Subject: Serving robot for family restaurants

Hello,

We make restaurant equipment and sell it through dealers. They keep asking for a small humanoid serving robot: a friendly figure on a scooter-style base that brings drinks to the table and greets guests. We expect to sell 2,000 a year. It is a middle-priced product, so cost matters, but it must not look cheap.

Staff drive it by radio at 0.7 m/s. It carries 2 kg on a tray with places for three small glasses, with feet up to 40 mm across. A seated guest must reach them, so the tray should be 450 to 650 mm above the floor. It should halt for a person ahead, and one obvious stop control must end all powered motion. From full speed it must stop within 0.25 m.

Aisles are tight: at most 400 mm wide, 550 mm long in its serving pose and 1,050 mm to the top of the head. One person lifts it into a car, so no more than 14 kg. Floors are level, but there are door strips 6 mm high. Drinks will be spilled on it.

The head should nod, and turn at least 40 degrees each way. The arms only need to hold the pose that staff give them. The chest must take our 7 inch touch display with its player, 165 x 100 mm. It should run 3.5 hours on a charge, screen on and driving a third of the time. Our dealers stock 12 V chargers with a 5.5 x 2.1 mm plug.

Dealers want a choice of accent colour, and must be able to change the battery with hand tools without opening the figure.

We assemble and wire in house, with a small machine shop and a paint booth. Around us are the usual foundries, moulders, toolmakers, press shops, sheet-metal and tube firms, rubber and spring makers, platers and circuit-board assemblers.

Regards,
Product manager

# The design

**What the aisle and the guests ask**

The mass budget is 10.6 kg. I work out loads with 12 kg, to leave room for growth, plus the 2 kg payload: 137 N in all. Three cases size most pieces: climbing a 6 mm strip laden, a push on the head and a push on the tray. The last two are limited by tipping. Laden, the centre of mass is an estimated 43 mm ahead of the axle and the rear castor touches 144 mm behind it, so the robot tips backwards at 137 N x 0.187 m = 26 N m. That is 27 N at the head or 47 N at the tray's rim; I take 30 N and 50 N.

**Keeping the driven wheels on the floor**

Two driven wheels steer the robot by their difference in speed. With a rigid axle between front and rear castors, a 6 mm strip under the front castors would lift the drive wheels 6 x 144/284 = 3 mm off the floor. So the robot stands on three 50 mm castors, and both 166 mm wheels hang on a sprung frame that can sink 5.7 mm. A 12 mm cross tube makes the wheels rise together, so the robot doesn't roll on its springs.

The frame trails from pivots 80 mm ahead of the axle and 38 mm high. Each newton of thrust therefore adds 38/80 = 0.48 N to the tyres' load, an estimated 68 N at rest. Braking takes load off in the same proportion; the stopping distance below allows for it.

**Torque for a door strip**

The front castors carry about 56 N laden. To lift them over 6 mm takes 56 x 16.2/19 = 48 N, which falls to about 40 N as thrust shifts load to the tyres. A 0.9 N m, 200 rpm gear motor directly on each wheel gives only 2 x 0.9/0.083 = 22 N, and runs far too fast. A 20-tooth steel pinion and a 48-tooth acetal gear bring the wheel to 80 rpm, or 0.7 m/s, with 1.5 N m rated and 2 N m peak. Peak thrust is 2 x 2/0.083 = 48 N.

The wheels turn on plain bushes on 10 mm stub axles, so the gearboxes carry no weight. They do feel the teeth: 1.5 N m/0.030 m/cos 20° = 53 N, against 60 N allowed at the middle of the shaft. The pinion's hub points outward to put the mesh there.

**A tray that doesn't hang on the arms**

The figure could hold the tray in its fists. But 20 N at 212 mm ahead of the shoulders is 4.2 N m, or 2.1 N m per arm, and a friction joint that staff can still turn by hand holds about 1 N m. So the tray stands on its own post, a 25 x 1 mm stainless tube that leans 7° forward. A 50 N push on the tray gives 22.6 N m at the socket's mouth; over 435 mm³ that is 52 N/mm², and 304 yields at about 200. The post stands 57 mm deep in a steel socket, clocked by a pin and held by one M6 bolt.

The arms are left without motors. Each turns on a moulded peg, and a squeezed O-ring holds the pose.

**Steel inside the legs**

A 30 N push at the stop button on top of the head puts about 26 N m on the feet. Screwed plastic shells would have to carry that through their seams. A 20 x 1.2 mm steel tube in each leg takes it at 13 N m/314 mm³ = 41 N/mm², against a yield of 235, and the left one also hides the loom. The tubes join a 5 mm aluminium chassis to a 3 mm aluminium torso frame. The shells only cover them. The frame's spine is weaker: beside its window it sees 9.4 N m/66 mm³ = 142 N/mm² if the chest doesn't help, and 5052-H32 may yield at 130. Its edges need flanges.

**A head that people will push**

On a bare servo shaft, 30 N at the stop button would bend the 5.9 mm brass spline with 6.5 N m, some 320 N/mm². Instead a spigot turns in two ball bearings 22.5 mm apart, which then see about 260 and 230 N. The turn servo drives it through a pin in a slotted fork, so their axes need not agree.

A second servo nods the head. Each gives 0.28 N m rated and 0.83 N m peak. A 0.4 kg head with its mass 50 mm off the axis would need 0.2 N m. But 30 N at the button puts 3.6 N m on the nod servo, so it needs a slip clutch. The head's lower half is a ball about the crossing of both axes, so its 1.5 mm gap to the collar stays even.

**Shells, colour and tooling**

At 2,000 a year, injection moulds suit the shells: they form bosses, lips and sockets in one shot, which thermoformed skins would need as added pieces. Walls are mostly 2.5 mm ABS, and 3 mm in the base cover. The shells draw straight off their cores. Arms and legs are separate mouldings, so an accent colour is a change of pellets and needs no paint.

Brackets are laser-cut and bent, with critical holes drilled or reamed after bending; this needs no press tools. The post socket, axles, spigot and bearing housing are turned, and the tubes sawn. Motors, servos, castors, bearings, display and speaker are bought.

**Power, stop and spilled drinks**

The mean draw is 14 W, so 3.5 hours take 49 Wh. A 12 V 7 Ah lead-acid battery holds 84 Wh nominal. A lithium pack would save perhaps 1.5 kg, but that mass sits low and ahead of the axle, where it adds 15 N x 0.2 m = 3 N m against tipping backwards.

The red button drops a relay for each motor, which shorts it, and shuts off the servos' supply. The screen stays on. On the back the button would be out of sight from the front, so it stands on top of the head. The crown is 2.5 mm thick there, and ledges in both halves of the head catch its flange, so a blow on the button doesn't hang on the glue. The button's loop runs through the two sleeves that lead to the eyes, one core in each, so a chafed sleeve can't bridge it.

Kerbs 5 mm high ring the deck's openings under the feet, a rubber boot seals the post, and switch, fuse and charging socket stand on a 4 mm plinth. The loom climbs the left leg, the sensor's lead runs down inside the post, and the head's leads pass a curved slot in the collar.

**Building and servicing it**

Castors, post socket, drive frame and wheels go on the chassis first, then the base cover, the legs, the drive board and the torso frame. Arms, chest and head are built on the bench and bolted on. The back, the tray and the pan follow, and then the battery, from below. To change it, a dealer undoes four lid screws and four cradle screws.

**Check against the brief**

The model that follows still lacks the changes called for here and above. Some protect people, so it can't be released without them.

- Size: met. 348 mm wide, about 445 mm long from fists to rear castor, 947 mm high, within 400, 550 and 1,050 mm.
- Mass: met at the estimated 10.6 kg, and at 12 kg, of 14 kg allowed.
- Tray: met. The rim is 550 mm up, within 450 to 650, and the three recesses have flat floors 44 mm across for 40 mm feet. 2 kg at the front edge adds only 4 N/mm² to the post's 52.
- Speed: 0.7 m/s at 80 rpm on 12 V, but not shown at the 11 V cut-off: 200 x 20/48 x 11/12 = 76 rpm is 0.66 m/s. That calls for a faster motor.
- Door strips: to be tested; 48 N of peak thrust against 40 N needed, if the tyres grip.
- Stopping: to be tested; about 0.14 m of the 0.25 m allowed, laden, at a friction of 0.6 and with 0.05 s of delay. The load that braking shifts forward must still be worked in.
- Halting for people: missed near the floor, to be tested above it. The range sensor looks out at 526 mm, so it can miss bags and feet, and there is no bumper. Each sees only a narrow cone, so several more must cover the whole front of the base, low enough to see a crawling child; they add openings that spills can reach, and tests must show that door strips don't halt the robot.
- Stop control: to be tested, also with a welded relay. One red button on top of the head, in view from all round, cuts motors and servos.
- Head: met, 45° each way against 40°, with 28° of nod.
- Arm pose: to be tested.
- Display, colours and battery change: met, with a 165.6 x 101.9 mm pocket, coloured limbs and eight screws.
- Charging: the plug fits; the buyer must say if the chargers give lead-acid's 14.4 V.
- Radio drive, running time and spills: to be tested.
- Cost: not costed; quotes and a target price are needed. Looks: for the buyer to judge.

One weak spot I can't accept near children: empty, at 10.6 kg or 104 N, a push of about 18 N at the stop button tips the robot backwards, and about 13 N does with the rear castor swung forward. A push from behind tips it forwards at 104 N x 0.119 m/0.95 m = 13 N, laden or not, because the front castors trail. Sideways it tips over a wheel at 104 N x 0.138 m/0.95 m = 15 N, which a longer base doesn't help. Cornerwise, over a wheel and the rear castor swung inward, 104 N x 0.097 m/0.95 m = 11 N is enough. The castors must stand 75 mm further out at each end and the wheels 25 mm at each side, with ballast low down to make up 12 kg. With a base 388 + 150 = 538 mm long, 547 mm with the rear castor's wheel, and 348 + 50 = 398 mm wide, and the stop button at 0.95 m, it takes at least 118 N x 0.194 m/0.95 m = 24 N lengthways, 118 N x 0.163 m/0.95 m = 20 N sideways and 118 N x 0.134 m/0.95 m = 17 N cornerwise. Push tests must show if that suffices; legs, spine, neck and post will carry more.

Still open: at peak torque the teeth press with 71 N, above the gearbox's 60 N; its maker must allow that, or the pinion needs an outer bearing. There is no parking brake, so it creeps on a ramp, but the brief's floors are level. Taking the post off means removing the pan first.

design.py (build123d, millimetres) builds the pieces and their assembly, and ends with product, the parts list, where each made piece names the folder of its shop programs. Its other words: bodies: what moves as one, the first standing still; joins: how the copies of a body hold; joints: a tree, each at 0 in the pose drawn; holds_by: the pair that keeps a setting, or hand, or load; stops: copies that meet at the end of a range; loops: pins that close a linkage; couples: gears, screws, belts and cables; rolls: how it runs on the floor; springs: their two ends; cables: drawn only; order: each copy with the way it comes from, and how far; show: about six seconds of the product at work; along: threaded on before the wire is fixed; carries: the load of its use; yearly: how many are made in a year; spec: the ratings, loads, sizes and flows of such a product; drives: what moves each axis; tools: tool points with their payload. Part 1 of 4:

FILE: design.py
"""Humanoid serving robot on a scooter-style base. It faces -y; the origin is on the floor under the middle of the axle."""

import math
from bisect import bisect
from functools import cache
from itertools import accumulate

from build123d import *


# Mouldings
WALL, BASE_WALL = 2.5, 3
DRAFT, SHUT_OFF = 1.5, 3.5  # degrees; the second where the mould's halves shut on each other
BLEND, BASE_BLEND, SMALL_BLEND = WALL / 2, BASE_WALL / 2, 1  # where two walls meet in an inside corner, half a wall
FLOOR, REGISTER = 2.5, 1.5  # under a screw's head; the socket in which a boss locates
SOCKET_SLOT, WIDE_PLAY = 1, 0.9  # one round and one slotted socket place a limb's halves; wide screw holes take up their shrinkage
SMALL, LARGE = 2.9, 3.5  # tapping screws
GROMMET = 16  # the loom's plug, 13.8 across its corners, passes this hole before a slit grommet lines it
LAP_PLAY = 0.2  # at each large seam a lip on one shell lies in a rebate of the other

# Base: cover and pan meet at the seam
BASE_HALF, TAIL_HALF, BASE_FRONT, BASE_REAR, BASE_BOW = 168, 175, -228, 160, 23
BASE_CORNERS = 46, 56
PAN_Z, SEAM_Z, DECK_Z = 24, 50, 92
DECK_EDGE, PAN_EDGE = 18, 14
PAN_LIP, PAN_LAP, PAN_GAP = (1.7, 3.2), 2.5, 0.5  # the lip's faces from outside, its depth in the cover, and the gap at the seam
LIP_RIBS = [((40, -218), (40, -228)), ((110, -210), (110, -220)), ((161, -130), (171, -130)), ((165, 101), (175, 101)), ((70, 152), (70, 160))]  # they back the lip when the pan is bumped
GUARD_R, GUARD_IN, GUARD_OUT, GUARD_EDGE, ARCH_R = 98, 117, 168, 14, 86.5  # a wheel slides off through its arch
RIDGE_HALF, RIDGE_Z, RIDGE_Y = 30, 117, (-164, 128)
CONE_R, CONE_TOP_R, CONE_Z, CONE_HOLE = 50, 17, 144, 28.5
BOOT_Z, BOOT_D, BOOT_H, BOOT_NECK, BOOT_GRIP = 139, 36, 7, (32.6, 4), (1.8, 1.4)  # the cone's tip is a rubber boot, stretched 6 % on its neck and on the post
FOOT_HOLE, KERB = (60, 52), (2, 5)  # a kerb round the hole under each foot keeps spilled drinks out of the base
PANEL_Y, SWITCH_X, FUSE_X, JACK_X = 120, -100, -74, -52  # on the deck behind the heel
PLINTH_X, PLINTH, PLINTH_Z = -78, (82, 34), DECK_Z + 4  # switch, fuse and socket stand above what is spilled
COVER_BOSSES = [(s * x, y) for x, y in ((52, -196), (128, -104), (138, 112)) for s in (1, -1)]
PAN_WELLS = [(s * x, y) for x, y in ((36, -194), (113, -104), (141, 98)) for s in (1, -1)]
PAN_HOLE = 4.8  # M4, ISO 273 coarse, for the pan's shrinkage
SPLASH_X, SPLASH_Y, CASTOR_WELL_R, CASTOR_WELL_LEAN = 128.3, (50, 150), 53, 20  # walls on the pan keep the wheels' spray from the electrics
TROUGH_R, TROUGH_AT = 23.5, (26, 41.5)  # the motors sink into it when the wheels hang

# Chassis, castors and battery
PLATE, THICK_PLATE = 3, 5  # what is tapped M5 is thick
CASTOR_H, SHIM = 70, 2
CHASSIS_Z = CASTOR_H + SHIM
CHASSIS_TOP = CHASSIS_Z + THICK_PLATE
CHASSIS_EDGE = [(60, -208), (124, -197), (140, -181), (140, -89), (119, -89), (119, 38), (130, 49), (130, 89), (147, 89), (147, 116), (130, 146)]
CASTORS = [(100, -163), (-100, -163)]
CASTOR_D, CASTOR_W, CASTOR_PLATE, CASTOR_T, CASTOR_HOLES, CASTOR_TRAIL, CASTOR_RACE = 50, 20, 60, 2, 48, 23, 40
REAR_Y, REAR_TRAIL, REAR_W, REAR_HEAD, REAR_STEM = 122, 22, 18, 36, (8, 15)
BATTERY, BATTERY_PLAY = (151, 94, 65), 2  # sealed lead-acid, 12 V 7 Ah, lying on its side; each size may be 2 over, and the bay has this play on every side
BATTERY_Y, BATTERY_Z, TERMINAL_X, TERMINAL_Z = -58, 20, -64, (10, 55)
TAB, TAB_OUT = (10, 0.8, 4.8), 5.6
FOAM_PAD, FOAM_X, CRADLE_PAD = (20, 70, 6), 56, (30, 50, 3)
CRADLE_T, CRADLE_W, CRADLE_HALF = 2, 74, 98
CRADLE_SCREWS = [(s * 90, BATTERY_Y + y) for y in (-18, 18) for s in (1, -1)]
HATCH = [(43, -135), (80, -108), (100, -88), (100, -28), (80, -7)]
LID_EDGE, LID_T, LID_Z = [(34, -149), (103, -92), (103, -3)], 2, BATTERY_Z - CRADLE_T - 0.5
LID_SCREWS = [(s * x, y) for x, y in ((26, -142), (96, -11)) for s in (1, -1)]
BOARD_T, STANDOFF = 1.6, 12
CLIP_D, CLIP_T, CLIP_W, CLIP_REACH, CLIP_HIGH, CLIP_WASHER = 6, 1.2, 10, 11, 2.6, 0.8
BASE_CLIPS = [(85, -19, 180), (-85, -19, 0), (-96, 88, 0), (0, 62, -90), (38, 61, 90), (56, -123, -90)]  # the screw's place, and the way from the cable to it
DRIVE_BOARD, DRIVE_BOARD_AT, DRIVE_BOARD_HOLES = (74, 94), (89, 100), [(x, y) for x in (-31, 19) for y in (-37, 37)]
DRIVE_PLUGS = {"supply": (-31.5, -28), "right motor": (-32.5, -1), "left motor": (-32.5, 21.5), "loom": (-12, 37), "sonar": (9, 33), "charger": (-2, -42)}
MAIN_FUSE_AT, MAIN_FUSE, MAIN_FUSE_TAGS = (34, -124), (20, 12, 18), (8, 15)  # its screw, its body, and its tags below the chassis

# Wheel drive; stations along the axle are measured from the robot's middle
WHEEL_R, RIM_R = 83, 72
LUGS, LUG, TYRE_STRETCH = 6, (10, 4, 2), 1  # lugs on the rim hold the tyre and drive it
MODULE, PINION_TEETH, GEAR_TEETH, PINION_BACKLASH = 1.25, 20, 48, 0.1
CENTRES = MODULE * (PINION_TEETH + GEAR_TEETH) / 2
MOTOR_Y, MOTOR_Z = 0.6 * CENTRES, WHEEL_R - 0.8 * CENTRES
MOTOR_D, MOTOR_GEAR, MOTOR_CAN, MOTOR_BOSS, MOTOR_PCD, MOTOR_SHAFT, MOTOR_FLAT, MOTOR_E = 36, 33, 57, 22, 28, 8, 7, 20
MOTOR_TAP, ENCODER, ENCODER_PLUG = 7, (32, 14), (0, -7.2)
BRACKET_IN = 123.5
BRACKET_OUT = BRACKET_IN + PLATE
PINION_HUB, PINION_HUB_D, PINION_W = 7, 18, 9
GEAR_SEAT, GEAR_W, GEAR_PCD = 143.5, 8, 45
MESH_AT = BRACKET_IN + MOTOR_E / 2  # the teeth mesh at the middle of the motor's shaft, where its side load is rated; the pinion's hub points outward
GEAR_AT, PINION_AT = MESH_AT - GEAR_W / 2, MESH_AT + PINION_W / 2 + PINION_HUB
GEAR_SLOT, GEAR_BORE = 0.6, 18.5  # the flanks of three radial slots centre the gear, however it and the wheel shrink; its bore clears the hub and the bush's flange
HUB_IN, HUB_OUT, HUB_D, BUSH_D, BUSH_SEAT = BRACKET_OUT + 3, 150, 17, 12, 11.92
RIM_IN, WHEEL_OUT, RECESS_D = 133, 157, 30
LIP, BARB, BARB_AT, FINGERS, FINGER_ROOT, FINGER_WINDOW = 0.5, 0.55, HUB_OUT - 1.6, 4, WHEEL_OUT, (3, 9)
LUG_AT = (RIM_IN + WHEEL_OUT) / 2
AXLE_D, AXLE_THREAD, AXLE_SHOULDER, AXLE_END = 10, 6, HUB_OUT + 1.6, 162  # the nut clamps its washer to the shoulder, which leaves the wheel 0.6 of end float
AXLE_HOLE, AXLE_ROOT, AXLE_COLLAR, JOURNAL_D, JOURNAL_AT = 10.1, BRACKET_IN - 1, 18, 9.95, HUB_IN - 1

# Swing frame: the robot stands on its three castors; both drive brackets, welded to a cross tube, trail from two pivots, and two springs press the tyres down with 68 N
SWING_Y, SWING_Z, SWING_RANGE = -80, 38, (-4, 1.8)  # the wheels sink 5.7 and rise 2.5
SWING_SCREW, SWING_SEAT, SWING_HOLE, SWING_LUG = (8, 10), 9.97, 6.1, 9
HANGER_OUT, HANGER_HALF, HANGER_FOOT, HANGER_SLOTS = BRACKET_IN - 1.2, 16, 23, [(-16, -10), (-16, 10)]  # the slots let the hangers be set to the frame's width
CROSS_TUBE, CROSS_TUBE_Z, CROSS_TUBE_END = (12, 1.5), 59.5, BRACKET_OUT + 2
SPRING_X, SPRING_Y, SPRING_SEAT = 110, -22, 10
GUIDE, GUIDE_WASHER, GUIDE_DROP, BUFFER = (6, 30), 1, 4.4, (12, 4)  # the guides' heads are the frame's lower stop, the buffers over its tube the upper one
GUIDE_Z = CHASSIS_Z - GUIDE_WASHER
SPRING_Z = GUIDE_Z - GUIDE[1] + GUIDE_DROP + PLATE
SPRING_D, SPRING_WIRE, SPRING_COILS, SPRING_FREE, SPRING_L = 11, 1.2, 6, 31.5, GUIDE_Z - SPRING_Z

# Post and tray
POST_D, POST_WALL, POST_LEAN, POST_Y = 25, 1, 7, -168  # POST_Y at the top of the cone
SOCKET_D, SOCKET_BORE, SOCKET_L, SOCKET_Z, CROSS_BOLT_AT = 30, 25.2, 57, 42, 12  # from the shoulder on which the post stands
SOCKET_FLOOR, SOCKET_WAY, POST_PIN_D, POST_PIN_AT, POST_NOTCH = 3, 22, 3, 2, (3.2, 4.4)  # a pin in the socket finds the notch in the post's end
SOCKET_FLANGE, SOCKET_HOLES, SOCKET_CHAMFER, CROSS_BOLT_HOLE, HEAD_HOLE = 60, 46, 0.8, 6.2, 10.5
TRAY_Y, TRAY_Z = -170, 526  # the seam; the rows below are measured from here
TRAY = [(0, -108, 108, -72, 78, (3.5, 5), 0), (12, -107, 107, -70, 77, (3.5, 5), 0), (24, -105, 105, -66, 75, (3.5, 5), 0)]
DISH = [(13, -91, 91, -52, 64, (3.5, 5), 0), (22, -95, 95, -55, 67, (3.5, 5), 0), (31, -99, 99, -58, 70, (3.5, 5), 0)]
FUNNEL = [(0, -108, 108, -78, 72, (5, 3.5), 0), (7, -104, 104, -75, 71, (5, 3.5), 0), (18, -82, 82, -53, 68, (3.6, 3), 10), (32, -47, 47, -13, 64, (2.6, 2.4), 26), (44, -25, 25, 13, 60, (2, 2), 37), (54, -19, 19, 18, 56, (2, 2), 37), (68, -17, 17, 19, 53, (2, 2), 36)]
CUPS, CUP_D, CUP_Z, CUP_DIMPLE = [(-56, 24), (0, 31), (56, 24)], 49, 7, (4, 1)
TRAY_PLATE_T, TRAY_PLATE_Z = 2.5, 2
TRAY_LIP, TRAY_LAP = (1.5, 3.2), 2
PLATE_BOSSES = [(s * x, y) for x, y in ((46, -20), (29, 8)) for s in (1, -1)]
TRAY_BOSSES = [(s * x, y) for x, y in ((76, -25), (31, 53)) for s in (1, -1)]
NOSE_HALF, NOSE_HIGH, NOSE_Y = 31, 14, -80
SONAR_PITCH, SONAR_D, SONAR_L, SONAR_BOARD, SONAR_PLUG = 26, 16, 12, (45, 20), 6

# Legs: rows are (height, front, back, -half width, half width, fullness, parting)
LEG_X, HIP_Z, LEG_END_DRAFT = 70, 526, 0.7
SHIN = [(84, -8, 74, -33, 33, 2.8, 0), (148, -15, 65, -34, 34, 2.8, 0), (215, -24, 74, -39, 39, 2.8, 0), (287, -32, 75, -39.5, 39.5, 2.9, 0), (358, -48, 62, -39.5, 39.5, 3.1, 0), (433, -34, 71, -39.5, 39.5, 3, 0), (532, -18, 88, -39, 39, 3, 0)]
FOOT = [(-76, -117, -58, -37, 37, 4.5, 0), (-41, -122, -53, -38, 38, 4.5, 0), (0, -134, -42, -39, 39, 4, 0), (51, -134, -42, -39, 39, 4, 0), (101, -127, -48, -38, 38, 4, 0)]  # along y
TUBE_D, TUBE_WALL, TUBE_L, FOOT_Y, HIP_Y = 20, 1.2, 455, 46, 6  # the tube leans forward from its foot flange to its hip flange
FLANGE_EDGE = [(12, -15), (28, -1), (28, 34), (13, 34), (9, 17)]
FLANGE_HOLES = [(x, y) for x in (-20, 20) for y in (7, 26)]
SADDLES, LEG_MEET, FOOT_KEY = (215, 433), 20, (35.6, -20)

# Torso: its shells part at the shoulder axis; their sizes are (across, height, forward of that axis)
SHOULDER_Y, SHOULDER_Z = 42, 742
CHEST_HALF, CHEST_TOP, CHEST_EDGE, ROOF_SLOPE = 101, 776, 7, 10
CHEST_V = (CHEST_HALF, 630), (38, 560)
CREASE_Z, BACK = 646, -116
NOTCH_AT, NOTCH_R = (0, 768, 74), 10  # in the chest's upper edge, under the collar's tip
TORSO_LIP, TORSO_LAP, TORSO_GAP, BACK_HOLE = 1.35, 3, 1, 5.2  # the lip places the back on the front; the gap and the wide screw holes take up the frame's scatter
SCREEN, SCREEN_Z, SCREEN_F, SCREEN_TILT = (165, 100), 705, 85, 15
SCREEN_T, SCREEN_WINDOW = 5, (157, 90)  # the standard 7 inch LCD, 165 x 100 x 3.5, under touch glass of the same outline; the opening behind it
PANEL, PANEL_T, PANEL_HOLES, PANEL_TAP, PLAYER = (132, 74), 6, (120, 62), 4.5, (100, 44, 8)  # the carrier on its back
PANEL_SCREWS = [(a * PANEL_HOLES[0] / 2, b * PANEL_HOLES[1] / 2) for a in (1, -1) for b in (1, -1)]
BAR, BAR_T, TAPE, TAPE_GAP = (176, 14), 2.5, (3, 1.5), 1  # the bars draw the display on to foam tape
BELLY = [(518, -106, 106, -72, 72, 5, 0), (560, -106, 106, -72, 72, 5, 0), (595, -101, 101, -72, 72, 5, 0), (655, -80, 80, -72, 70, 5, 0)]
BELLY_Z = HIP_Z + 1
RING_Z, RING_R, RING_F, GRILLE_D = 594, 48, 116, 60
SPEAKER_W, SPEAKER_PITCH, SPEAKER_DEEP, SPEAKER_F = 66, 53, 33, 102
NECK_GAP = 66, 40, 90  # half width, reach forward and back, under the collar
VENTS = [(x, 698) for x in range(-48, 49, 8)]

# Torso frame
FRAME_T, FRAME_Z, FRAME_Y, FRAME_HALF, WEB_HALF = 3, 533, 100, 96, 50
CHEEK_Z, CHEEK_FOOT = (SHOULDER_Z - 23, SHOULDER_Z + 23), 72
SHOULDER_STUDS = [(s * 80, SHOULDER_Z + z) for s in (1, -1) for z in (-15, 15)]
SHELF_Z, SHELF_HALF, SHELF_FLANGE, SHELF_SCREWS = 719, 47, (34, 693), [(20, 702), (-20, 702)]
LOOM_CLIP_AT, NECK_CLIP_AT = (17, 566), (13, 85)  # the screws of the cable clips on spine and shelf
CHEST_SCREWS = [(s * x, z, f) for x, z, f in ((84.5, 709, 60), (LEG_X, 549, 55)) for s in (1, -1)]
BACK_SCREWS = [(s * x, z) for x, z in ((66, SHOULDER_Z), (36, 549)) for s in (1, -1)]
RIB_Z = 652, 682  # in the flanks of both shells
MEDIA_BOARD, MEDIA_BOARD_Z, MEDIA_BOARD_HOLES = (100, 66), 660, [(x, y) for x in (-42, 42) for y in (-28, 28)]
MEDIA_PLUGS = {"loom": (8, -26.5), "speaker": (28, -27), "display": (44, 0), "turn servo": (-45, 3), "nod servo": (-45, 16), "face": (-8, 27)}

# Arms: rows run from the shoulder axis toward the fist, which hangs ARM_DROP under the level
ARM_X, ARM_DROP = 136, 37
ARM = [(-25, -28, 28, -28, 28, 2.4, 0), (30, -31, 31, -29, 29, 2.4, 0), (100, -35, 28, -30, 30, 2.4, 0), (165, -39, 23, -30, 30, 2.4, 0), (225, -29, 21, -24, 24, 2.2, 0), (290, -11, 27, -19, 19, 2, 0), (335, 2, 36, -17, 17, 2, 0)]
FIST = [(302, -9, 47, -24.5, 24.5, 2.3, 0), (338, -8, 54, -25, 25, 2.3, 0), (370, -5, 53, -24.5, 24.5, 2.3, 0)]
CAP_HALF = 33.5
CAP = [(-38, -38, 38, -CAP_HALF, 3 * CAP_HALF, 3.2, CAP_HALF), (30, -38, 38, -CAP_HALF, 3 * CAP_HALF, 3.2, CAP_HALF), (90, -40, 38, -CAP_HALF, 3 * CAP_HALF, 3.2, CAP_HALF)]
CAP_RIM, CAP_RIM_WAY = (57, 26, 0), (0.82, -0.57, -0.3)
ARM_BOSSES, ARM_MEET, CAP_BOSS = [(85, -3), (170, -8), (255, 0), (340, 23)], (13, 13, 6, 11), (27, 12)
SEAT_D, PEG_D, SEAT_GAP, SEAT_RIM = 40, 20, 2.4, 2  # the gap squeezes a 3 mm O-ring by a fifth
DISC_D, DISC_T, KEY_R, KEY_D = 36, 2, 7, 3  # two pins turn the disc with the arm, so that its screw stays tight

# Neck and head: the head's sizes are (across, up, forward) from the crossing of its axes
NECK_Y, HEAD_Z, HEAD_TILT = 64, 828, 12
TURN_RANGE, NOD_RANGE = (-45, 45), (-2, 26)
HEAD_R, HEAD_TOP, HEAD_FULL, HEAD_GAP, THROAT_R = 76, 93, 2.5, 1.5, 38
CROWN_R = 49
STOP_D, STOP_SEAT = 16, HEAD_TOP - 0.4  # the stop button stands on a flat on the crown
EYE_X, EYE_Z, EYE, LENS_F, LENS_T = 31, 39, (15, 19.5), 48, 2
EAR_AT, EAR_R, MIC_X, MIC_Z, MIC_D = (48, 10), 34, 78, 24, 8
COLLAR_EDGE, COLLAR_Z, COLLAR_SLOPE = [(0, -86), (94, -56), (94, 88)], 790, 13  # COLLAR_Z at the neck axis
COLLAR_SCREWS, COLLAR_GAP = [(x, y) for x in (38, -38) for y in (-19, 19)], 1
COLLAR_GATE = 2.8  # outward of one screw; the shelf's hole is slotted under the gate's vestige
HEAD_BOSSES, HEAD_MEET = [(54, 40), (-54, 40), (48, -34), (-48, -34)], 30
EYE_BOSSES, EYE_BOARD = [(9, EYE_Z + 10), (-9, EYE_Z + 10)], (80, 30)
EYE_PLUGS = {"face": (16, -9), "stop": (-16, -9), "left microphone": (34, -9), "right microphone": (-34, -9)}  # on the board's back
SERVO_L, SERVO_W, SERVO_UP, SERVO_DOWN, SERVO_AX, SERVO_EARS, SERVO_SPLINE = 40.4, 20, 10, 26.7, 10.1, 54.5, 5.9  # standard servo, 25-tooth spline
SERVO_HOLES = [(x, y) for x in (-34.85, 14.65) for y in (-5, 5)]
SERVO_NOTCH = (6.5, 5, 1)  # length, width and corner radius, about the case's end: it lets the servo's lead through the window
SERVO_WASHER, SERVO_EAR_T, SPLINE_TOP, HORN_TOP = 0.5, 2.5, 15.4, 17  # above the underside of the servo's ears
HORN_D, HORN_T, HORN_R = 23.5, 2.5, 7
CRANK_R, CRANK_T, DRIVE_PIN = 20, 3.5, (6, 8)  # a pin on the turn servo's arm drives a slotted fork, so the two axes need not agree
FORK_Z, FORK_HUB, FORK_R = 741.5, 20, 5
BEARING, LOWER_BEARING = (20, 32, 7), (17, 26, 5)  # 6804 and 6803
HOUSING_D, HOUSING_Z, HOUSING_L, HOUSING_PCD = 38, HEAD_Z - HEAD_R - HEAD_GAP, 28.5, 32
HOUSING_FIT, HOUSING_RELIEF, HOUSING_BORE, HOUSING_FLOAT = 0.01, 29, 24.5, 0.2  # both seats H7, in which the outer rings slide; the lower one is deeper than its bearing
LEAD_R, LEAD_SLOT, TIE_Z = 27, 9, 798  # where the head's leads pass the collar, and where they are tied
NECK_T, YOKE_W, YOKE_X = 2, 32, (-39.5, 24)
SPIGOT_D, SPIGOT_Z, YOKE_Z = 23.5, FORK_Z + NECK_T, 790
HAT_IN, HAT_W, HAT_F, HAT_BACK, HAT_OUT = YOKE_X[1] + HORN_TOP, 28, 35, -30, 60
PIVOT_HOLE, PIVOT_SEAT = 3.1, 5.47  # for the pivot screw, and for its bush of 5.5
HAT_SCREWS = [(x, y) for x in (-54, 54) for y in (-8, 8)]

MIN, MAX = (Align.CENTER, Align.CENTER, Align.MIN), (Align.CENTER, Align.CENTER, Align.MAX)
ALONG_Y = Plane((0, 0, 0), x_dir=(0, 1, 0), z_dir=(0, 0, 1))
UPWARD = Plane((0, 0, 0), x_dir=(0, 0, 1), z_dir=(0, 1, 0))
DOWNWARD = Plane((0, 0, 0), x_dir=(0, 0, -1), z_dir=(0, -1, 0))


def section(x, y0, y1, z0, z1, n, mid, slope, side):
    """The outline across X at x: y0 to y1 wide at height mid, z0 to z1 high. n: 2 an ellipse, 3 full, 6 nearly square; (above, below) if they differ. Both halves lean in from mid by slope, the draft."""
    y, half, edges = (y0 + y1) / 2, (y1 - y0) / 2, []
    for high, power in zip((z1 - mid, z0 - mid), n if isinstance(n, tuple) else (n, n)):
        if abs(high) < 1e-6:
            edges.append(Edge.make_line((x, y1, mid), (x, y0, mid)))
            continue
        lean = min(slope * abs(high), 0.6 * half)
        turns = [k * math.pi / 400 for k in range(401)]
        rise = [abs(math.sin(t)) ** (2 / power) if 0 < k < 400 else 0 for k, t in enumerate(turns)]
        fine = [Vector(x, y + (half - lean * r) * math.copysign(abs(math.cos(t)) ** (2 / power), math.cos(t)), mid + high * r) for t, r in zip(turns, rise)]
        run = [0, *accumulate((b - a).length for a, b in zip(fine, fine[1:]))]
        spots = [(bisect(run, s := run[-1] * k / 12) - 1, s) for k in range(1, 12)]
        points = [fine[0], *(fine[i] + (fine[i + 1] - fine[i]) * ((s - run[i]) / (run[i + 1] - run[i])) for i, s in spots), fine[-1]]
        ways = [Vector(0, -lean, way * high).normalized() * (run[-1] / 12) for way in (1, -1)]
        edges.append(Edge.make_spline(points, ways, parameters=list(range(13)), scale=False))
    return Wire([edges[side < 0], Edge.make_line((x, y0, mid), (x, y1, mid))] if side else edges)


def rounded(s, depth, how):
    """Rows that close the end s over depth: a "dome", a barrel about "y" or "z" (which narrows at its tip, for draft), or "flat" with an edge of that radius."""
    x, y0, y1, z0, z1, n, mid = s
    y, out = (y0 + y1) / 2, []
    for f in (0.12, 0.2, 0.3, 0.4, 0.5, 0.6, 0.7, 0.8, 0.87, 0.93, 0.97, 0.99, 1):
        fy, fz = {"dome": (f, f), "y": (1, f), "z": (f, 1 - (1 - f) ** 4 * 1.3), "flat": (1, 1)}[how]
        edge = abs(depth) * (1 - f) * (how == "flat")
        out.append((x + depth * (1 - math.sqrt(1 - f * f)), y + (y0 - y) * fy + edge, y + (y1 - y) * fy - edge, mid + (z0 - mid) * fz + edge, mid + (z1 - mid) * fz - edge, n, mid))
    return out


def even(rows):
    """Rows at even steps, on curves that pass through the given ones and never overshoot them: a loft through uneven sections bulges."""
    flat = [(*r[:5], *(r[5] if isinstance(r[5], tuple) else (r[5], r[5])), r[6]) for r in rows]
    steps = [math.hypot(b[0] - a[0], max(abs(v - u) for u, v in zip(a[1:5], b[1:5]))) for a, b in zip(flat, flat[1:])]
    rates = [[(v - u) / h for u, v in zip(a, b)] for a, b, h in zip(flat, flat[1:], steps)]
    slopes = [rates[0], *([2 * p * q / (p + q) if p * q > 0 else 0 for p, q in zip(a, b)] for a, b in zip(rates, rates[1:])), rates[-1]]
    out, count = [], min(max(round(sum(steps) / 15), 20), 40)
    for i in range(count):
        s, k = i * sum(steps) / (count - 1), 0
        while k < len(steps) - 1 and s > steps[k]:
            s, k = s - steps[k], k + 1
        t, h = s / steps[k], steps[k]
        r = [(1 + 2 * t) * (1 - t) ** 2 * a + t * (1 - t) ** 2 * h * p + t * t * (3 - 2 * t) * b + t * t * (t - 1) * h * q for a, b, p, q in zip(flat[k], flat[k + 1], slopes[k], slopes[k + 1])]
        out.append((*r[:5], (r[5], r[6]), r[7]))
    return out


def laid(rows, wall, start, end, past):
    rows = [(*r[:5], r[5] if len(r) > 5 else 2.5, r[6] if len(r) > 6 else (r[3] + r[4]) / 2) for r in rows]
    if wall:
        slope = lambda k, i: (rows[min(k + 1, len(rows) - 1)][i] - rows[max(k - 1, 0)][i]) / (rows[min(k + 1, len(rows) - 1)][0] - rows[max(k - 1, 0)][0])
        rows = [(r[0], *(r[i] + wall * math.hypot(1, slope(k, i)) * (1 if i % 2 else -1) for i in range(1, 5)), *r[5:]) for k, r in enumerate(rows)]
    for way, how in ((1, start), (-1, end)):
        first, rest = (rows[0], rows[1:]) if way > 0 else (rows[-1], rows[-2::-1])
        first = (first[0] + way * (wall if how else -past * bool(wall)), *first[1:])
        rows = ((rounded(first, way * max(how[0] - wall, 1), how[1]) if how else [first]) + rest)[::way]
    return even(rows)


def body(rows, wall=0.0, start=None, end=None, side=0, past=1.0, draft=1.5, at=Plane.XY):
    """A smooth solid along X through rows (x, y0, y1, z0, z1, n, mid); n and mid may be left off; mid = z0 (a flat bottom) is for solid bodies with square or dome ends only.
    start, end: (depth, "dome", "y", "z" or "flat") closes that end inside the first or last x, round or with an edge radius, and the next row lies further in than depth; None cuts it square and leaves it open.
    With wall: the room inside, which runs past an open end. side: 1 or -1 gives only what lies above or below mid; a room then reaches 1 past it, so that a half shell is the one less the other. at: where X, Y and Z lie."""
    rows = [(*r[:6], r[6] - side * bool(wall)) for r in laid(rows, wall, start, end, past)]
    near = [(rows[max(k - 1, 0)], rows[min(k + 1, len(rows) - 1)]) for k in range(len(rows))]
    steep = [min(math.hypot(1, max(abs(b[1] - a[1]), abs(b[2] - a[2])) / (b[0] - a[0])), 4) for a, b in near]
    return Solid.make_loft([at * section(*r, math.tan(math.radians(draft)) * s, side) for r, s in zip(rows, steep)])


def slope(degrees):
    return math.tan(math.radians(degrees))


def polar(r, degrees):
    return r * math.cos(math.radians(degrees)), r * math.sin(math.radians(degrees))


def both_sides(points):
    """A closed outline from its half at +x."""
    return [*points, *[(-x, y) for x, y in reversed(points) if x]]


def behind(shape, point, normal):
    """What lies behind a plane."""
    return shape.split(Plane(point, z_dir=normal), keep=Keep.BOTTOM)


def parting_faces(shape):
    """Its faces on z = 0."""
    return Sketch([f for f in shape.faces().filter_by(Plane.XY) if abs(f.center().Z) < 0.01])


def inside_corners(shape):
    """Its edges where two faces meet in a sharp hollow corner."""
    sides = {}
    for face in shape.faces():
        for edge in face.edges():
            sides.setdefault(edge, []).append((face.normal_at(edge @ 0.5), edge % 0.5))
    return ShapeList(edge for edge, ((out, along), *others) in sides.items() if any(out.cross(along).dot(other) > 0.1 for other, _ in others))


def post(x, y, z0, z1, d, draft=0.5):
    """A round post, d across at z0, that thickens toward z1."""
    high, plane = abs(z1 - z0), Plane((x, y, z0), z_dir=(0, 0, z1 - z0))
    return Solid.make_cone(d / 2, d / 2 + high * slope(draft), high, plane) if draft else Solid.make_cylinder(d / 2, high, plane)


def rod(a, b, d):
    way = Vector(b) - Vector(a)
    return Solid.make_cylinder(d / 2, way.length, Plane(a, z_dir=way))


def boss(x, y, top, root, screw):
    """A boss with its pilot hole, cored down to the wall."""
    return post(x, y, top, root, 2.2 * screw) - post(x, y, top, root, round(0.8 * screw, 1), -0.5)


def well(x, y, end, root, screw, register=0):
    """The tube in which a screw's head lies sunk; with a register it reaches over the boss that it meets."""
    return post(x, y, end - math.copysign(register, root - end), root, 2 * screw + 4.2)


def well_holes(x, y, end, root, screw, register=0):
    way = math.copysign(1, root - end)
    holes = [post(x, y, end + way * FLOOR, root, 2 * screw + 0.8), post(x, y, end - way, end + way * (FLOOR + 1), screw + 0.4, 0)]
    return holes + [post(x, y, end, end - way * 2 * register, 2.2 * screw + 0.2, 1)] if register else holes


def slotted_socket(x, y, end, screw, toward):
    """A socket under a well, in which a boss may lie nearer to or farther from the point toward."""
    with BuildPart() as socket:
        with BuildSketch(Plane((x, y, end), x_dir=(toward[0] - x, toward[1] - y, 0), z_dir=(0, 0, 1))):
            SlotCenterToCenter(SOCKET_SLOT, 2.2 * screw + 0.2)
        extrude(amount=-2 * REGISTER, taper=-1)
    return socket.part


def rib(a, b, top, root, thick=1.2, draft=0.5):
    """A rib from a to b that thickens from its top to its root."""
    a, b = Vector(a), Vector(b)
    along = (b - a).normalized()
    across = Vector(-along.Y, along.X)
    ring = lambda z, more: Wire.make_polygon([p + along * more * e + across * (thick / 2 + more) * s + Vector(0, 0, z) for p, e, s in ((a, -1, -1), (b, 1, -1), (b, 1, 1), (a, -1, 1))])
    return Solid.make_loft([ring(top, 0), ring(root, abs(root - top) * slope(draft))], ruled=True)


def faceted(faces, edge, wall):
    """A block bounded by planes (point, outward way) and by their mirror images across x, with all edges rounded."""
    block = Solid.make_box(600, 600, 600, Plane((-300, 300, -300)))
    for (x, y, z), (u, v, w) in faces:
        for s in (1, -1) if u else (1,):
            way = Vector(s * u, v, w).normalized()
            block = behind(block, Vector(s * x, y, z) - way * wall, way)
    return block.fillet(edge - wall, block.edges())


def knee(a, b, out, turn, thick):
    """A square bend of one thickness' radius. It starts on the sheet's inner face from a to b, leaves along out and ends along turn."""
    out, turn = Vector(out), Vector(turn)
    centre, middle = Vector(a) + turn * thick, (out - turn).normalized()
    arcs = [Edge.make_three_point_arc(centre - turn * r, centre + middle * r, centre + out * r) for r in (thick, 2 * thick)]
    ends = [Edge.make_line(centre + way * thick, centre + way * 2 * thick) for way in (-turn, out)]
    return Solid.extrude(Face(Wire(arcs + ends)), Vector(b) - Vector(a))


def teeth(count, backlash):
    """The outline of a spur gear, 20 degree involute, with a tooth on +x."""
    pitch = MODULE * count / 2
    base, root, tip = pitch * math.cos(math.radians(20)), pitch - 1.25 * MODULE, pitch + MODULE
    involute = lambda r: math.degrees(math.tan(a := math.acos(min(base / r, 1))) - a)
    half = lambda r: 90 / count - math.degrees(backlash / 2 / pitch) + involute(pitch) - involute(r)
    radii = [root + (tip - root) * k / 4 for k in range(5)]
    edges = []
    for k in range(count):
        rising, falling, following = ([Vector(polar(r, (k + n) * 360 / count + s * half(r))) for r in radii] for n, s in ((0, -1), (0, 1), (1, -1)))
        edges += [Edge.make_spline(rising), Edge.make_line(rising[-1], falling[-1]), Edge.make_spline(falling[::-1]), Edge.make_line(falling[0], following[0])]
    return Face(Wire(edges))


def post_y(z):
    return POST_Y - (z - CONE_Z) * slope(POST_LEAN)


# ---------------------------------------------------------------- Base


def base_plan(wall):
    half, front = BASE_HALF, BASE_FRONT + BASE_BOW
    with BuildSketch(Plane.XY.offset(SEAM_Z)) as plan:
        with BuildLine():
            ThreePointArc((-half, front), (0, BASE_FRONT), (half, front))
            Polyline((half, front), (TAIL_HALF, BASE_REAR), (-TAIL_HALF, BASE_REAR), (-half, front))
        make_face()
        fillet(plan.vertices().group_by(Axis.Y)[0], BASE_CORNERS[0])
        fillet(plan.vertices().group_by(Axis.Y)[-1], BASE_CORNERS[1])
        if wall:
            offset(amount=-wall)
    return plan.sketch


def mudguard(wall):
    with BuildPart() as guard:
        with BuildSketch(Plane.YZ.offset(GUARD_IN - 10)):
            with Locations(Location((0, WHEEL_R), -90)):
                Circle(GUARD_R - wall)
        extrude(amount=GUARD_OUT - GUARD_IN + 20)
        split(bisect_by=Plane((GUARD_IN + wall, 0, WHEEL_R), z_dir=(1, 0, -slope(5))))
        split(bisect_by=Plane((GUARD_OUT - wall, 0, WHEEL_R), z_dir=(-1, 0, -slope(DRAFT))))
        fillet(guard.edges().filter_by(GeomType.LINE, reverse=True), GUARD_EDGE - wall)
        split(bisect_by=Plane.XY.offset(WHEEL_R - 4))
    return guard.part


def cover_skin(wall):
    with BuildPart() as skin:
        extrude(base_plan(wall), amount=DECK_Z - SEAM_Z - wall, taper=2)
        fillet(skin.edges().group_by(Axis.Z)[-1], DECK_EDGE - wall)
        add([mudguard(wall), mudguard(wall).mirror(Plane.YZ)])
        with BuildPart() as ridge:  # between the feet
            with BuildSketch(Plane.XY.offset(DECK_Z - 6)):
                with Locations((0, sum(RIDGE_Y) / 2)):
                    RectangleRounded(2 * (RIDGE_HALF - wall), RIDGE_Y[1] - RIDGE_Y[0] - 2 * wall, 24 - wall)
            extrude(amount=RIDGE_Z - DECK_Z + 6 - wall, taper=12)
            fillet(ridge.edges().group_by(Axis.Z)[-1], 12 - wall)
            with BuildSketch(Plane((0, POST_Y, 0), (0, -1, 0), (-1, 0, 0))):  # the cone that the post rises from
                with BuildLine():
                    low, high = (CONE_R - 0.6 * wall, DECK_Z - 4 - 0.9 * wall), (CONE_TOP_R - 0.85 * wall, CONE_Z - wall)
                    Spline(low, (28 - 0.85 * wall, 114 - 0.55 * wall), high)
                    Polyline(high, (0, high[1]), (0, low[1]), low)
                make_face()
            revolve(axis=Axis((0, POST_Y, 0), (0, 0, 1)))
            split(bisect_by=Plane.XY.offset(DECK_Z - wall - 2))
            fillet(inside_corners(ridge.part), 2 * BASE_BLEND + wall)
        fillet(inside_corners(skin.part), BASE_BLEND + wall)
        with BuildSketch(Plane.XY.offset(DECK_Z - 4)):
            with Locations((PLINTH_X, PANEL_Y)):
                RectangleRounded(PLINTH[0] - 2 * wall, PLINTH[1] - 2 * wall, 12 - wall)
        extrude(amount=PLINTH_Z - DECK_Z + 4 - wall, taper=3)
        fillet(skin.edges(Select.NEW), BASE_BLEND)
        if wall:  # the room in each mudguard runs on down through the deck's edge
            with BuildSketch(Plane.XY.offset(WHEEL_R + 3)):
                with GridLocations(GUARD_IN + GUARD_OUT, 0, 2, 1):
                    RectangleRounded(GUARD_OUT - GUARD_IN - 2 * wall + 0.2, 2 * (GUARD_R - wall) + 0.2, GUARD_EDGE - wall - 0.5)
            extrude(amount=-16, taper=-1)
    return skin.part


def wheel_arches():
    with BuildPart() as arches:
        with BuildSketch(Plane.YZ.offset(WHEEL_OUT - 3)):
            with BuildLine():
                y, z = polar(ARCH_R, 4)
                ThreePointArc((y, WHEEL_R + z), (0, WHEEL_R + ARCH_R), (-y, WHEEL_R + z))
                Polyline((-y, WHEEL_R + z), (-ARCH_R - 2, SEAM_Z - 5), (ARCH_R + 2, SEAM_Z - 5), (y, WHEEL_R + z))
            make_face()
        extrude(amount=25, dir=(1, 0, 0))
        mirror(about=Plane.YZ)
    return arches.part


FOOT_HOLES = [(s * LEG_X, FOOT_Y + 10) for s in (1, -1)]


def make_base_cover():
    with BuildPart() as cover:
        add(cover_skin(0))
        with BuildPart(mode=Mode.SUBTRACT):
            add(cover_skin(BASE_WALL))
            add([boss(x, y, CHASSIS_TOP, DECK_Z, LARGE) for x, y in COVER_BOSSES], mode=Mode.SUBTRACT)
            for y in (-122, 14, 90):  # ribs under the deck
                add([rib((s * 32, y), (s * 108, y), DECK_Z - 6, DECK_Z, 1.6) for s in (1, -1)], mode=Mode.SUBTRACT)
            add([rib((s * a[0], a[1]), (s * b[0], b[1]), SEAM_Z, DECK_Z) for a, b in LIP_RIBS for s in (1, -1)], mode=Mode.SUBTRACT)
        extrude(base_plan(PAN_LIP[0] - LAP_PLAY) - base_plan(PAN_LIP[1] + LAP_PLAY), amount=PAN_LAP + PAN_GAP, dir=(0, 0, 1), mode=Mode.SUBTRACT)
        add([rib((x - FOOT_KEY[0], FOOT_KEY[1]), (x + FOOT_KEY[0], FOOT_KEY[1]), DECK_Z + 4, DECK_Z - 1, 1.6) for x in (LEG_X, -LEG_X)])  # keeps each foot from turning
        add(wheel_arches(), mode=Mode.SUBTRACT)
        add(post(0, POST_Y, CONE_Z - 8, CONE_Z + 1, CONE_HOLE, 0), mode=Mode.SUBTRACT)
        add(post(0, POST_Y, BOOT_Z, CONE_Z, 2 * BOOT_D, 0) - post(0, POST_Y, BOOT_Z + BOOT_NECK[1], BOOT_Z, BOOT_NECK[0]), mode=Mode.SUBTRACT)
        for grow, taper, mode in ((2 * KERB[0] + 0.2, 1, Mode.ADD), (0, -1, Mode.SUBTRACT)):
            with BuildSketch(Plane.XY.offset(DECK_Z)):
                with Locations(*FOOT_HOLES):
                    RectangleRounded(FOOT_HOLE[0] + grow, FOOT_HOLE[1] + grow, 5 + grow / 2)
            extrude(amount=KERB[1], taper=taper, mode=mode)
        with BuildSketch(Plane.XY.offset(DECK_Z)):  # under the feet
            with Locations(*FOOT_HOLES):
                RectangleRounded(*FOOT_HOLE, 5)
        extrude(amount=-BASE_WALL, mode=Mode.SUBTRACT)
        add([post(x, PANEL_Y, PLINTH_Z, PLINTH_Z - BASE_WALL, d, 0) for x, d in ((SWITCH_X, 20), (FUSE_X, 12.2), (JACK_X, 12.2))], mode=Mode.SUBTRACT)
        add(post(SWITCH_X, PANEL_Y, PLINTH_Z - 2, PLINTH_Z - BASE_WALL, 25, 30), mode=Mode.SUBTRACT)  # the rocker switch snaps into 2 mm
    return cover.part


def make_post_boot():  # drawn as moulded; it sheds what runs down the post
    r, neck, high, lip = BOOT_D / 2, (BOOT_NECK[0] - BOOT_GRIP[0]) / 2, BOOT_NECK[1], (POST_D - BOOT_GRIP[1]) / 2
    with BuildPart() as boot:
        with BuildSketch(Plane.XZ):
            Polygon((neck, 0), (r, 0), (r - 0.6, high + 0.8), (lip + 1.3, BOOT_H), (lip, BOOT_H), (lip, BOOT_H - 1.2), (CONE_HOLE / 2 + 0.5, high), (neck, high), align=None)
        revolve(axis=Axis.Z)
    return boot.part


def pan_skin(wall):
    with BuildPart() as skin:
        extrude(base_plan(wall), amount=SEAM_Z - PAN_Z - wall, taper=8)
        mirror(about=Plane.XY.offset(SEAM_Z), mode=Mode.REPLACE)
        fillet(skin.edges().group_by(Axis.Z)[0], PAN_EDGE - wall)
        add(behind(rod((-RIM_IN, *TROUGH_AT), (RIM_IN, *TROUGH_AT), 2 * (TROUGH_R - wall)), (0, 0, PAN_Z + 2 * WALL), (0, 0, 1)))
        fillet(inside_corners(skin.part).filter_by(Axis.X), BLEND + wall)
    return skin.part


def pan_openings():
    """Room for the wheels and the front castors"""
    with BuildPart() as openings:
        with BuildSketch(Plane.XY.offset(SEAM_Z + 3)):
            with Locations((RIM_IN + 25, 0), (-RIM_IN - 25, 0)):
                RectangleRounded(57, 2 * ARCH_R + 4, 5)
            with Locations(*CASTORS):
                Circle(CASTOR_TRAIL + CASTOR_D / 2 + 3.5)
        extrude(amount=PAN_Z - SEAM_Z - 10, taper=DRAFT)
    return openings.part


def castor_well(wall):
    """Room for the rear castor, open behind, or that room grown into the wall round it"""
    with BuildPart() as room:
        with BuildSketch(Plane.XY.offset(PAN_Z)):
            with Locations((0, BASE_REAR)):
                SlotCenterToCenter(2 * (BASE_REAR - REAR_Y), 2 * (CASTOR_WELL_R + wall), rotation=90)
        extrude(amount=CHASSIS_Z - PAN_Z - (PAN_GAP if wall else 0), taper=CASTOR_WELL_LEAN)
    return room.part


def make_base_pan():
    top = CHASSIS_Z - PAN_GAP
    with BuildPart() as within:  # what pan and cover enclose
        add(pan_skin(WALL / 2))
        extrude(base_plan(PAN_LIP[1] + 1), amount=top - SEAM_Z, taper=2)
    with BuildPart() as pan:
        add(pan_skin(0))
        with BuildPart(mode=Mode.SUBTRACT) as room:
            add(pan_skin(WALL))
            add(castor_well(WALL), mode=Mode.SUBTRACT)
            fillet([edge for edge in room.edges(Select.NEW) if edge.center().Z < SEAM_Z - 1], BLEND)
            extrude(base_plan(PAN_LIP[1]), amount=-SEAM_Z, taper=1, mode=Mode.INTERSECT)
            for s in (1, -1):  # floor ribs, and fences that keep the battery's leads from the castors
                add([rib((s * 42, -140), (s * 42, -186), PAN_Z + 10, PAN_Z, 1.4), rib((s * 62, 50), (s * 62, 136), PAN_Z + 6, PAN_Z, 1.4), rib((s * 104, -84), (s * 104, 0), PAN_Z + 10, PAN_Z, 1.4),
                     rib((s * 40, -141), (s * 86, -107.5), SEAM_Z - 2, PAN_Z, 1.4)], mode=Mode.SUBTRACT)
        extrude(base_plan(PAN_LIP[0]) - base_plan(PAN_LIP[1]), amount=PAN_LAP, dir=(0, 0, 1))
        extrude(base_plan(-1) - base_plan(PAN_LIP[0]), amount=PAN_GAP, dir=(0, 0, -1), mode=Mode.SUBTRACT)
        add(castor_well(WALL) & within.part)
        with BuildPart():  # the splash walls
            with BuildSketch(Plane.XY.offset(top)):
                with Locations((SPLASH_X, sum(SPLASH_Y) / 2), (-SPLASH_X, sum(SPLASH_Y) / 2)):
                    SlotOverall(SPLASH_Y[1] - SPLASH_Y[0], 1.5, rotation=90)
            extrude(amount=PAN_Z - top, taper=-0.5)
            add(within.part, mode=Mode.INTERSECT)
        fillet(pan.edges(Select.NEW), BLEND)
        add([pan_openings(), castor_well(0)], mode=Mode.SUBTRACT)
        add([well(x, y, CHASSIS_Z, PAN_Z + 1, 4) for x, y in PAN_WELLS] + [post(x, y, PAN_Z + 9, PAN_Z + 1, 2.2 * SMALL) for x, y in LID_SCREWS])
        add([hole for x, y in PAN_WELLS for hole in well_holes(x, y, CHASSIS_Z, PAN_Z - 1, 4)] + [post(x, y, PAN_Z, PAN_Z + 9, 2.3, 0) for x, y in LID_SCREWS], mode=Mode.SUBTRACT)
        add([post(x, y, CHASSIS_Z, CHASSIS_Z - FLOOR, PAN_HOLE, 0) for x, y in PAN_WELLS], mode=Mode.SUBTRACT)
        with BuildSketch(Plane.XY.offset(PAN_Z)) as hatch:  # battery and main fuse come out here
            Polygon(*both_sides(HATCH), align=None)
            fillet(hatch.vertices(), 3)
        extrude(amount=WALL, mode=Mode.SUBTRACT)
    return pan.part


def lid_tub(wall):
    """Room for the battery's foot and its cradle, or that room grown into the lid."""
    with BuildPart() as tub:
        with BuildSketch(Plane.XY.offset(PAN_Z)):
            with Locations((0, BATTERY_Y)):
                RectangleRounded(BATTERY[0] + 2 * (BATTERY_PLAY + 4.5 + wall), BATTERY[1] + 2 * (BATTERY_PLAY + 2 + wall), 4 + wall)
        extrude(amount=LID_Z - PAN_Z - wall, taper=15)
        fillet(tub.edges().group_by(Axis.Z)[0], SMALL_BLEND + wall)
    return tub.part


def make_battery_lid():
    with BuildPart() as lid:
        with BuildSketch(Plane.XY.offset(PAN_Z)) as flange:
            Polygon(*both_sides(LID_EDGE), align=None)
            fillet(flange.vertices(), 6)
            with Locations(*LID_SCREWS):
                Circle(SMALL / 2 + 0.25, mode=Mode.SUBTRACT)
        extrude(amount=-LID_T)
        add(lid_tub(LID_T))
        fillet(inside_corners(lid.part), SMALL_BLEND)
        add(lid_tub(0), mode=Mode.SUBTRACT)
    return lid.part


def chassis_taps():
    """The M5 holes, by what is screwed to them."""
    square = lambda x, y, pitch: [(x + a * pitch / 2, y + b * pitch / 2) for a in (1, -1) for b in (1, -1)]
    castors = [p for x, y in CASTORS for p in square(x, y, CASTOR_HOLES)]
    return {"castors": castors, "socket": square(0, post_y(CHASSIS_TOP + PLATE / 2), SOCKET_HOLES), "hangers": [(s * (HANGER_OUT + x), SWING_Y + y) for s in (1, -1) for x, y in HANGER_SLOTS],
            "guides": [(s * SPRING_X, SPRING_Y) for s in (1, -1)]}


FOOT_SCREWS, HIP_SCREWS = ([(s * LEG_X + x, at + y) for s in (1, -1) for x, y in FLANGE_HOLES] for at in (FOOT_Y, HIP_Y))
CHASSIS_M4 = PAN_WELLS + CRADLE_SCREWS + [MAIN_FUSE_AT] + [(x, y) for x, y, _ in BASE_CLIPS]
DRIVE_STANDOFFS = [(DRIVE_BOARD_AT[0] + x, DRIVE_BOARD_AT[1] - y) for x, y in DRIVE_BOARD_HOLES]


def make_chassis():
    windows = [((0, BATTERY_Y), BATTERY[0] + 2 * BATTERY_PLAY, BATTERY[1] + 2 * BATTERY_PLAY), ((TERMINAL_X + 17, -110), 52, 18), ((PLINTH_X, PANEL_Y + 2), 74, 28), ((0, 29), 64, 48),
               ((96, 18), 10, 44), ((-96, 18), 10, 44)]  # in the last two the leads pass over the motors
    with BuildPart() as chassis:
        with BuildSketch(Plane.XY.offset(CHASSIS_Z)) as flat:
            Polygon(*both_sides(CHASSIS_EDGE), align=None)
            fillet(flat.vertices(), 6)
            for at, wide, long in windows:
                with Locations(at):
                    RectangleRounded(wide, long, 2, mode=Mode.SUBTRACT)
            with Locations((0, post_y(CHASSIS_TOP) + 4)):  # the post's socket passes with its nut
                SlotCenterToCenter(8, SOCKET_D + 3, rotation=90, mode=Mode.SUBTRACT)
            holes = [(CASTORS, 38), ([(0, REAR_Y)], REAR_STEM[0] + 0.4), ([(LEG_X, FOOT_Y), (-LEG_X, FOOT_Y)], GROMMET), (FOOT_SCREWS, 5.5), (COVER_BOSSES, 4), (DRIVE_STANDOFFS, 4.2)]
            for spots, d in holes + [(sum(chassis_taps().values(), []), 5), (CHASSIS_M4, 4)]:
                with Locations(*spots):
                    Circle(d / 2, mode=Mode.SUBTRACT)
        extrude(amount=THICK_PLATE)
    return chassis.part


def make_castor_shim():
    with BuildPart() as shim:
        with BuildSketch():
            RectangleRounded(CASTOR_PLATE, CASTOR_PLATE, 5)
            Circle(19, mode=Mode.SUBTRACT)
            with GridLocations(CASTOR_HOLES, CASTOR_HOLES, 2, 2):
                Circle(2.75, mode=Mode.SUBTRACT)
        extrude(amount=SHIM)
    return shim.part

def make_swing_hanger():  # its origin is the pivot on its outer face
    top, half = CHASSIS_Z - SWING_Z, HANGER_HALF
    bend = top - 2 * PLATE
    with BuildPart() as hanger:
        with BuildSketch(Plane.YZ) as upright:
            Polygon(*both_sides([(SWING_LUG - 1, -SWING_LUG), (half, bend - 8), (half, bend)]), align=None)
            fillet(upright.vertices().group_by(Axis.Y)[0], 6)
            Circle(SWING_HOLE / 2, mode=Mode.SUBTRACT)
        extrude(amount=PLATE, dir=(-1, 0, 0))
        add(knee((-PLATE, -half, bend), (-PLATE, half, bend), (0, 0, 1), (-1, 0, 0), PLATE))
        with BuildSketch(Plane.XY.offset(top)) as foot:
            Polygon((-HANGER_FOOT, -half), (-2 * PLATE, -half), (-2 * PLATE, half), (-HANGER_FOOT, half), align=None)
            fillet(foot.vertices().group_by(Axis.X)[0], 4)
            with Locations(*HANGER_SLOTS):
                SlotCenterToCenter(2, 5.5, mode=Mode.SUBTRACT)
        extrude(amount=PLATE, dir=(0, 0, -1))
    return hanger.part


def make_cross_tube():  # it makes both wheels rise together, so that the robot doesn't roll on its springs
    d, wall = CROSS_TUBE
    return make_ring(d - 2 * wall, d, 2 * CROSS_TUBE_END)


def make_drive_spring():  # 3.7 N/mm: 33 N as it stands, 18 N at the lower stop and 40 N at the upper one
    return make_ring(SPRING_D - 2 * SPRING_WIRE, SPRING_D, SPRING_L)


def make_battery_cradle():
    t, side, half = CRADLE_T, BATTERY[0] / 2 + BATTERY_PLAY, CRADLE_W / 2 - 10
    with BuildPart() as cradle:
        with Locations((0, BATTERY_Y, BATTERY_Z)):
            Box(2 * (side - t), 2 * half, t, align=MAX)
        with BuildSketch(Plane.XY.offset(BATTERY_Z)):
            with Locations((-32, BATTERY_Y), (32, BATTERY_Y)):
                RectangleRounded(54, 32, 5)
        extrude(amount=-t, mode=Mode.SUBTRACT)
        for s in (1, -1):
            front, rear = BATTERY_Y - half, BATTERY_Y + half
            add(knee((s * (side - t), front, BATTERY_Z), (s * (side - t), rear, BATTERY_Z), (s, 0, 0), (0, 0, 1), t))
            with Locations((s * (side + t / 2), BATTERY_Y, BATTERY_Z + t)):
                Box(t, 2 * half, CHASSIS_Z - BATTERY_Z - 3 * t, align=MIN)
            add(knee((s * (side + t), front, CHASSIS_Z - 2 * t), (s * (side + t), rear, CHASSIS_Z - 2 * t), (0, 0, 1), (s, 0, 0), t))
            with Locations((s * (side + 2 * t + CRADLE_HALF) / 2, BATTERY_Y, CHASSIS_Z)):
                Box(CRADLE_HALF - side - 2 * t, 2 * half, t, align=MAX)
        add([post(x, y, CHASSIS_Z, CHASSIS_Z - t, 4.5, 0) for x, y in CRADLE_SCREWS], mode=Mode.SUBTRACT)
    return cradle.part


MOTOR_SCREWS = [polar(MOTOR_PCD / 2, 45 + 90 * k) for k in range(4)]


@cache
def make_left_drive_bracket():  # a trailing arm; it carries the axle and the motor at their centre distance, and the spring on a tab
    pivot, motor, axle = ((SWING_Y, SWING_Z), SWING_LUG), ((MOTOR_Y, MOTOR_Z), MOTOR_D / 2 + 1), ((0, WHEEL_R), AXLE_COLLAR / 2 + 2)
    on = lambda lug, *angles: [Vector(lug[0]) + Vector(polar(lug[1], a)) for a in angles]
    front, rear, bend = SPRING_Y - SPRING_SEAT, SPRING_Y + SPRING_SEAT, SPRING_Z + PLATE
    relief = bend + 1.5
    with BuildPart() as bracket:
        with BuildSketch(Plane.YZ.offset(BRACKET_IN)):
            with BuildLine():
                ThreePointArc(*on(pivot, 120, 210, 300))
                Polyline(*on(pivot, 300), (front - 4, relief), (front, relief), (front, bend), (rear, bend), (rear, relief), (rear + 3, relief), *on(motor, 235))
                ThreePointArc(*on(motor, 235, 320, 45))
                Line(*on(motor, 45), *on(axle, 50))
                ThreePointArc(*on(axle, 50, 85, 120))
                Line(*on(axle, 120), *on(pivot, 120))
            make_face()
            for at, d in ((pivot[0], SWING_SEAT), (axle[0], AXLE_HOLE), (motor[0], MOTOR_BOSS + 0.2), ((0, CROSS_TUBE_Z), CROSS_TUBE[0] + 0.3)):
                with Locations(at):
                    Circle(d / 2, mode=Mode.SUBTRACT)
            with Locations(motor[0]):
                with Locations(*MOTOR_SCREWS):
                    Circle(1.7, mode=Mode.SUBTRACT)
        extrude(amount=PLATE, dir=(1, 0, 0))
        add(knee((BRACKET_IN, front, bend), (BRACKET_IN, rear, bend), (0, 0, -1), (-1, 0, 0), PLATE))
        with BuildSketch(Plane.XY.offset(SPRING_Z)) as seat:
            Polygon((SPRING_X - 8, front), (BRACKET_IN - PLATE, front), (BRACKET_IN - PLATE, rear), (SPRING_X - 8, rear), align=None)
            fillet(seat.vertices().group_by(Axis.X)[0], 5)
            with Locations((SPRING_X, SPRING_Y)):
                Circle(GUIDE[0] / 2 + 0.9, mode=Mode.SUBTRACT)
        extrude(amount=PLATE, dir=(0, 0, -1))
    return bracket.part


def make_right_drive_bracket():
    return mirror(make_left_drive_bracket(), Plane.YZ)


def make_axle():  # a stub with an M6 end; it is welded into its bracket, and so can't turn with its nut
    spigot, collar, journal, screw = (d / 2 for d in (AXLE_D, AXLE_COLLAR, JOURNAL_D, AXLE_THREAD))
    with BuildPart() as axle:
        with BuildSketch(Plane.XZ):
            Polygon((0, AXLE_ROOT), (spigot, AXLE_ROOT), (spigot, BRACKET_OUT), (collar, BRACKET_OUT), (collar, JOURNAL_AT), (journal, JOURNAL_AT), (journal, AXLE_SHOULDER - 0.3), (journal - 0.3, AXLE_SHOULDER),
                    (screw, AXLE_SHOULDER), (screw, AXLE_END), (0, AXLE_END), align=None)
        revolve(axis=Axis.Z)
        chamfer(axle.edges().group_by(Axis.Z)[-1], 0.6)
    return axle.part


def make_pinion():
    with BuildPart() as pinion:
        Cylinder(PINION_HUB_D / 2, PINION_HUB, align=MIN)
        extrude(Pos(0, 0, PINION_HUB) * teeth(PINION_TEETH, PINION_BACKLASH), amount=PINION_W, dir=(0, 0, 1))
        Cylinder(MOTOR_SHAFT / 2 + 0.01, PINION_HUB + PINION_W, align=MIN, mode=Mode.SUBTRACT)
        add(rod((0, 0, PINION_HUB / 2), (PINION_HUB_D, 0, PINION_HUB / 2), 4), mode=Mode.SUBTRACT)  # M4 set screw, on the shaft's flat
    return pinion.part


GEAR_SCREW_AT = 60
GEAR_SCREWS = [polar(GEAR_PCD / 2, GEAR_SCREW_AT + 120 * k) for k in range(3)]


def make_wheel_gear():
    back = GEAR_AT + GEAR_W
    with BuildPart() as gear:
        extrude(Pos(0, 0, GEAR_AT) * teeth(GEAR_TEETH, 0.2), amount=GEAR_W, dir=(0, 0, 1))
        with BuildSketch(Plane.XY.offset(GEAR_AT)):
            Circle(GEAR_PCD / 2 + 3.6)
            Circle(HUB_D / 2 + 2.5, mode=Mode.SUBTRACT)
        extrude(amount=GEAR_W - FLOOR, taper=1, mode=Mode.SUBTRACT)
        add([post(x, y, GEAR_SEAT + 2, back, 2 * SMALL + 4.2, 2) for x, y in GEAR_SCREWS])  # sockets that drive the wheel's bosses
        with BuildSketch(Plane.XY.offset(GEAR_SEAT)):
            with PolarLocations(GEAR_PCD / 2, len(GEAR_SCREWS), GEAR_SCREW_AT):
                SlotCenterToCenter(GEAR_SLOT, 2.2 * SMALL + 0.1)
        extrude(amount=2, taper=-0.5, mode=Mode.SUBTRACT)
        add([post(x, y, GEAR_SEAT - FLOOR, back - FLOOR, 2 * SMALL + 0.4) for x, y in GEAR_SCREWS], mode=Mode.SUBTRACT)  # the screws' heads lie sunk in them
        add([post(x, y, GEAR_SEAT - FLOOR, GEAR_SEAT, SMALL + 0.4, 0) for x, y in GEAR_SCREWS], mode=Mode.SUBTRACT)
        add(post(0, 0, back, GEAR_AT, GEAR_BORE), mode=Mode.SUBTRACT)
    return gear.part


def lugs(grow):
    """They stand round the middle of the rim."""
    long, wide, high = LUG
    with BuildPart() as ring:
        with BuildSketch(Plane.XY.offset(LUG_AT)):
            with PolarLocations(RIM_R, LUGS):
                Rectangle(2 * high, long + 2 * grow)
        extrude(amount=wide / 2 + grow, both=True)
    return ring.part


def make_wheel():  # a smooth disc outside, ribbed inside
    web, cup, bore = WHEEL_OUT - WALL, RECESS_D / 2, BUSH_SEAT / 2
    floor, lip = HUB_OUT - WALL, cup - LIP
    with BuildPart() as wheel:
        with BuildSketch(Plane.XZ):
            Polygon((bore, HUB_IN), (HUB_D / 2, HUB_IN), (HUB_D / 2 + 0.3, floor), (cup + WALL - 0.2, floor), (cup + WALL, web), (RIM_R - WALL - 0.4, web), (RIM_R - WALL, RIM_IN), (RIM_R - 0.15, RIM_IN),
                    (RIM_R, LUG_AT), (RIM_R - 0.15, WHEEL_OUT - 1), (RIM_R - 1.2, WHEEL_OUT), (cup + 0.1, WHEEL_OUT), (cup, HUB_OUT + 1.5), (lip, HUB_OUT), (bore, HUB_OUT), align=None)
        revolve(axis=Axis.Z)
        with BuildPart(mode=Mode.SUBTRACT):  # the hub cap's fingers hook into windows in the recess's floor, under a slope that lets go to a pull
            with BuildSketch(Plane.XZ):
                Polygon((lip - FINGER_WINDOW[0], floor), (cup + 0.2, floor), (cup + 0.1, BARB_AT), (lip, BARB_AT + LIP + 0.1), (lip, HUB_OUT), (lip - FINGER_WINDOW[0], HUB_OUT), align=None)
            revolve(axis=Axis.Z)
            with Locations((0, 0, floor)):
                with PolarLocations(lip, FINGERS):
                    Box(3 * FINGER_WINDOW[0], FINGER_WINDOW[1], WALL, align=MIN, mode=Mode.INTERSECT)
        add(lugs(0))
        add([rib(polar(GEAR_PCD / 2 + 2.5 if k % 2 else cup + 1.2, 60 * k), polar(RIM_R - 1.5, 60 * k), HUB_OUT - 3, web + 0.5, 1.4) for k in range(6)])
        add([boss(x, y, GEAR_SEAT, web, SMALL) for x, y in GEAR_SCREWS])
    return wheel.part


def make_tyre():  # drawn as moulded; it is stretched over the rim's lugs
    bore = RIM_R - TYRE_STRETCH
    with BuildPart() as tyre:
        with BuildSketch(Plane.XZ) as section:
            Polygon((bore, RIM_IN), (WHEEL_R, RIM_IN), (WHEEL_R, WHEEL_OUT), (bore, WHEEL_OUT), align=None)
            fillet(section.vertices().group_by(Axis.X)[-1], 7)
        revolve(axis=Axis.Z)
        add(lugs(0.2), mode=Mode.SUBTRACT)
    return tyre.part
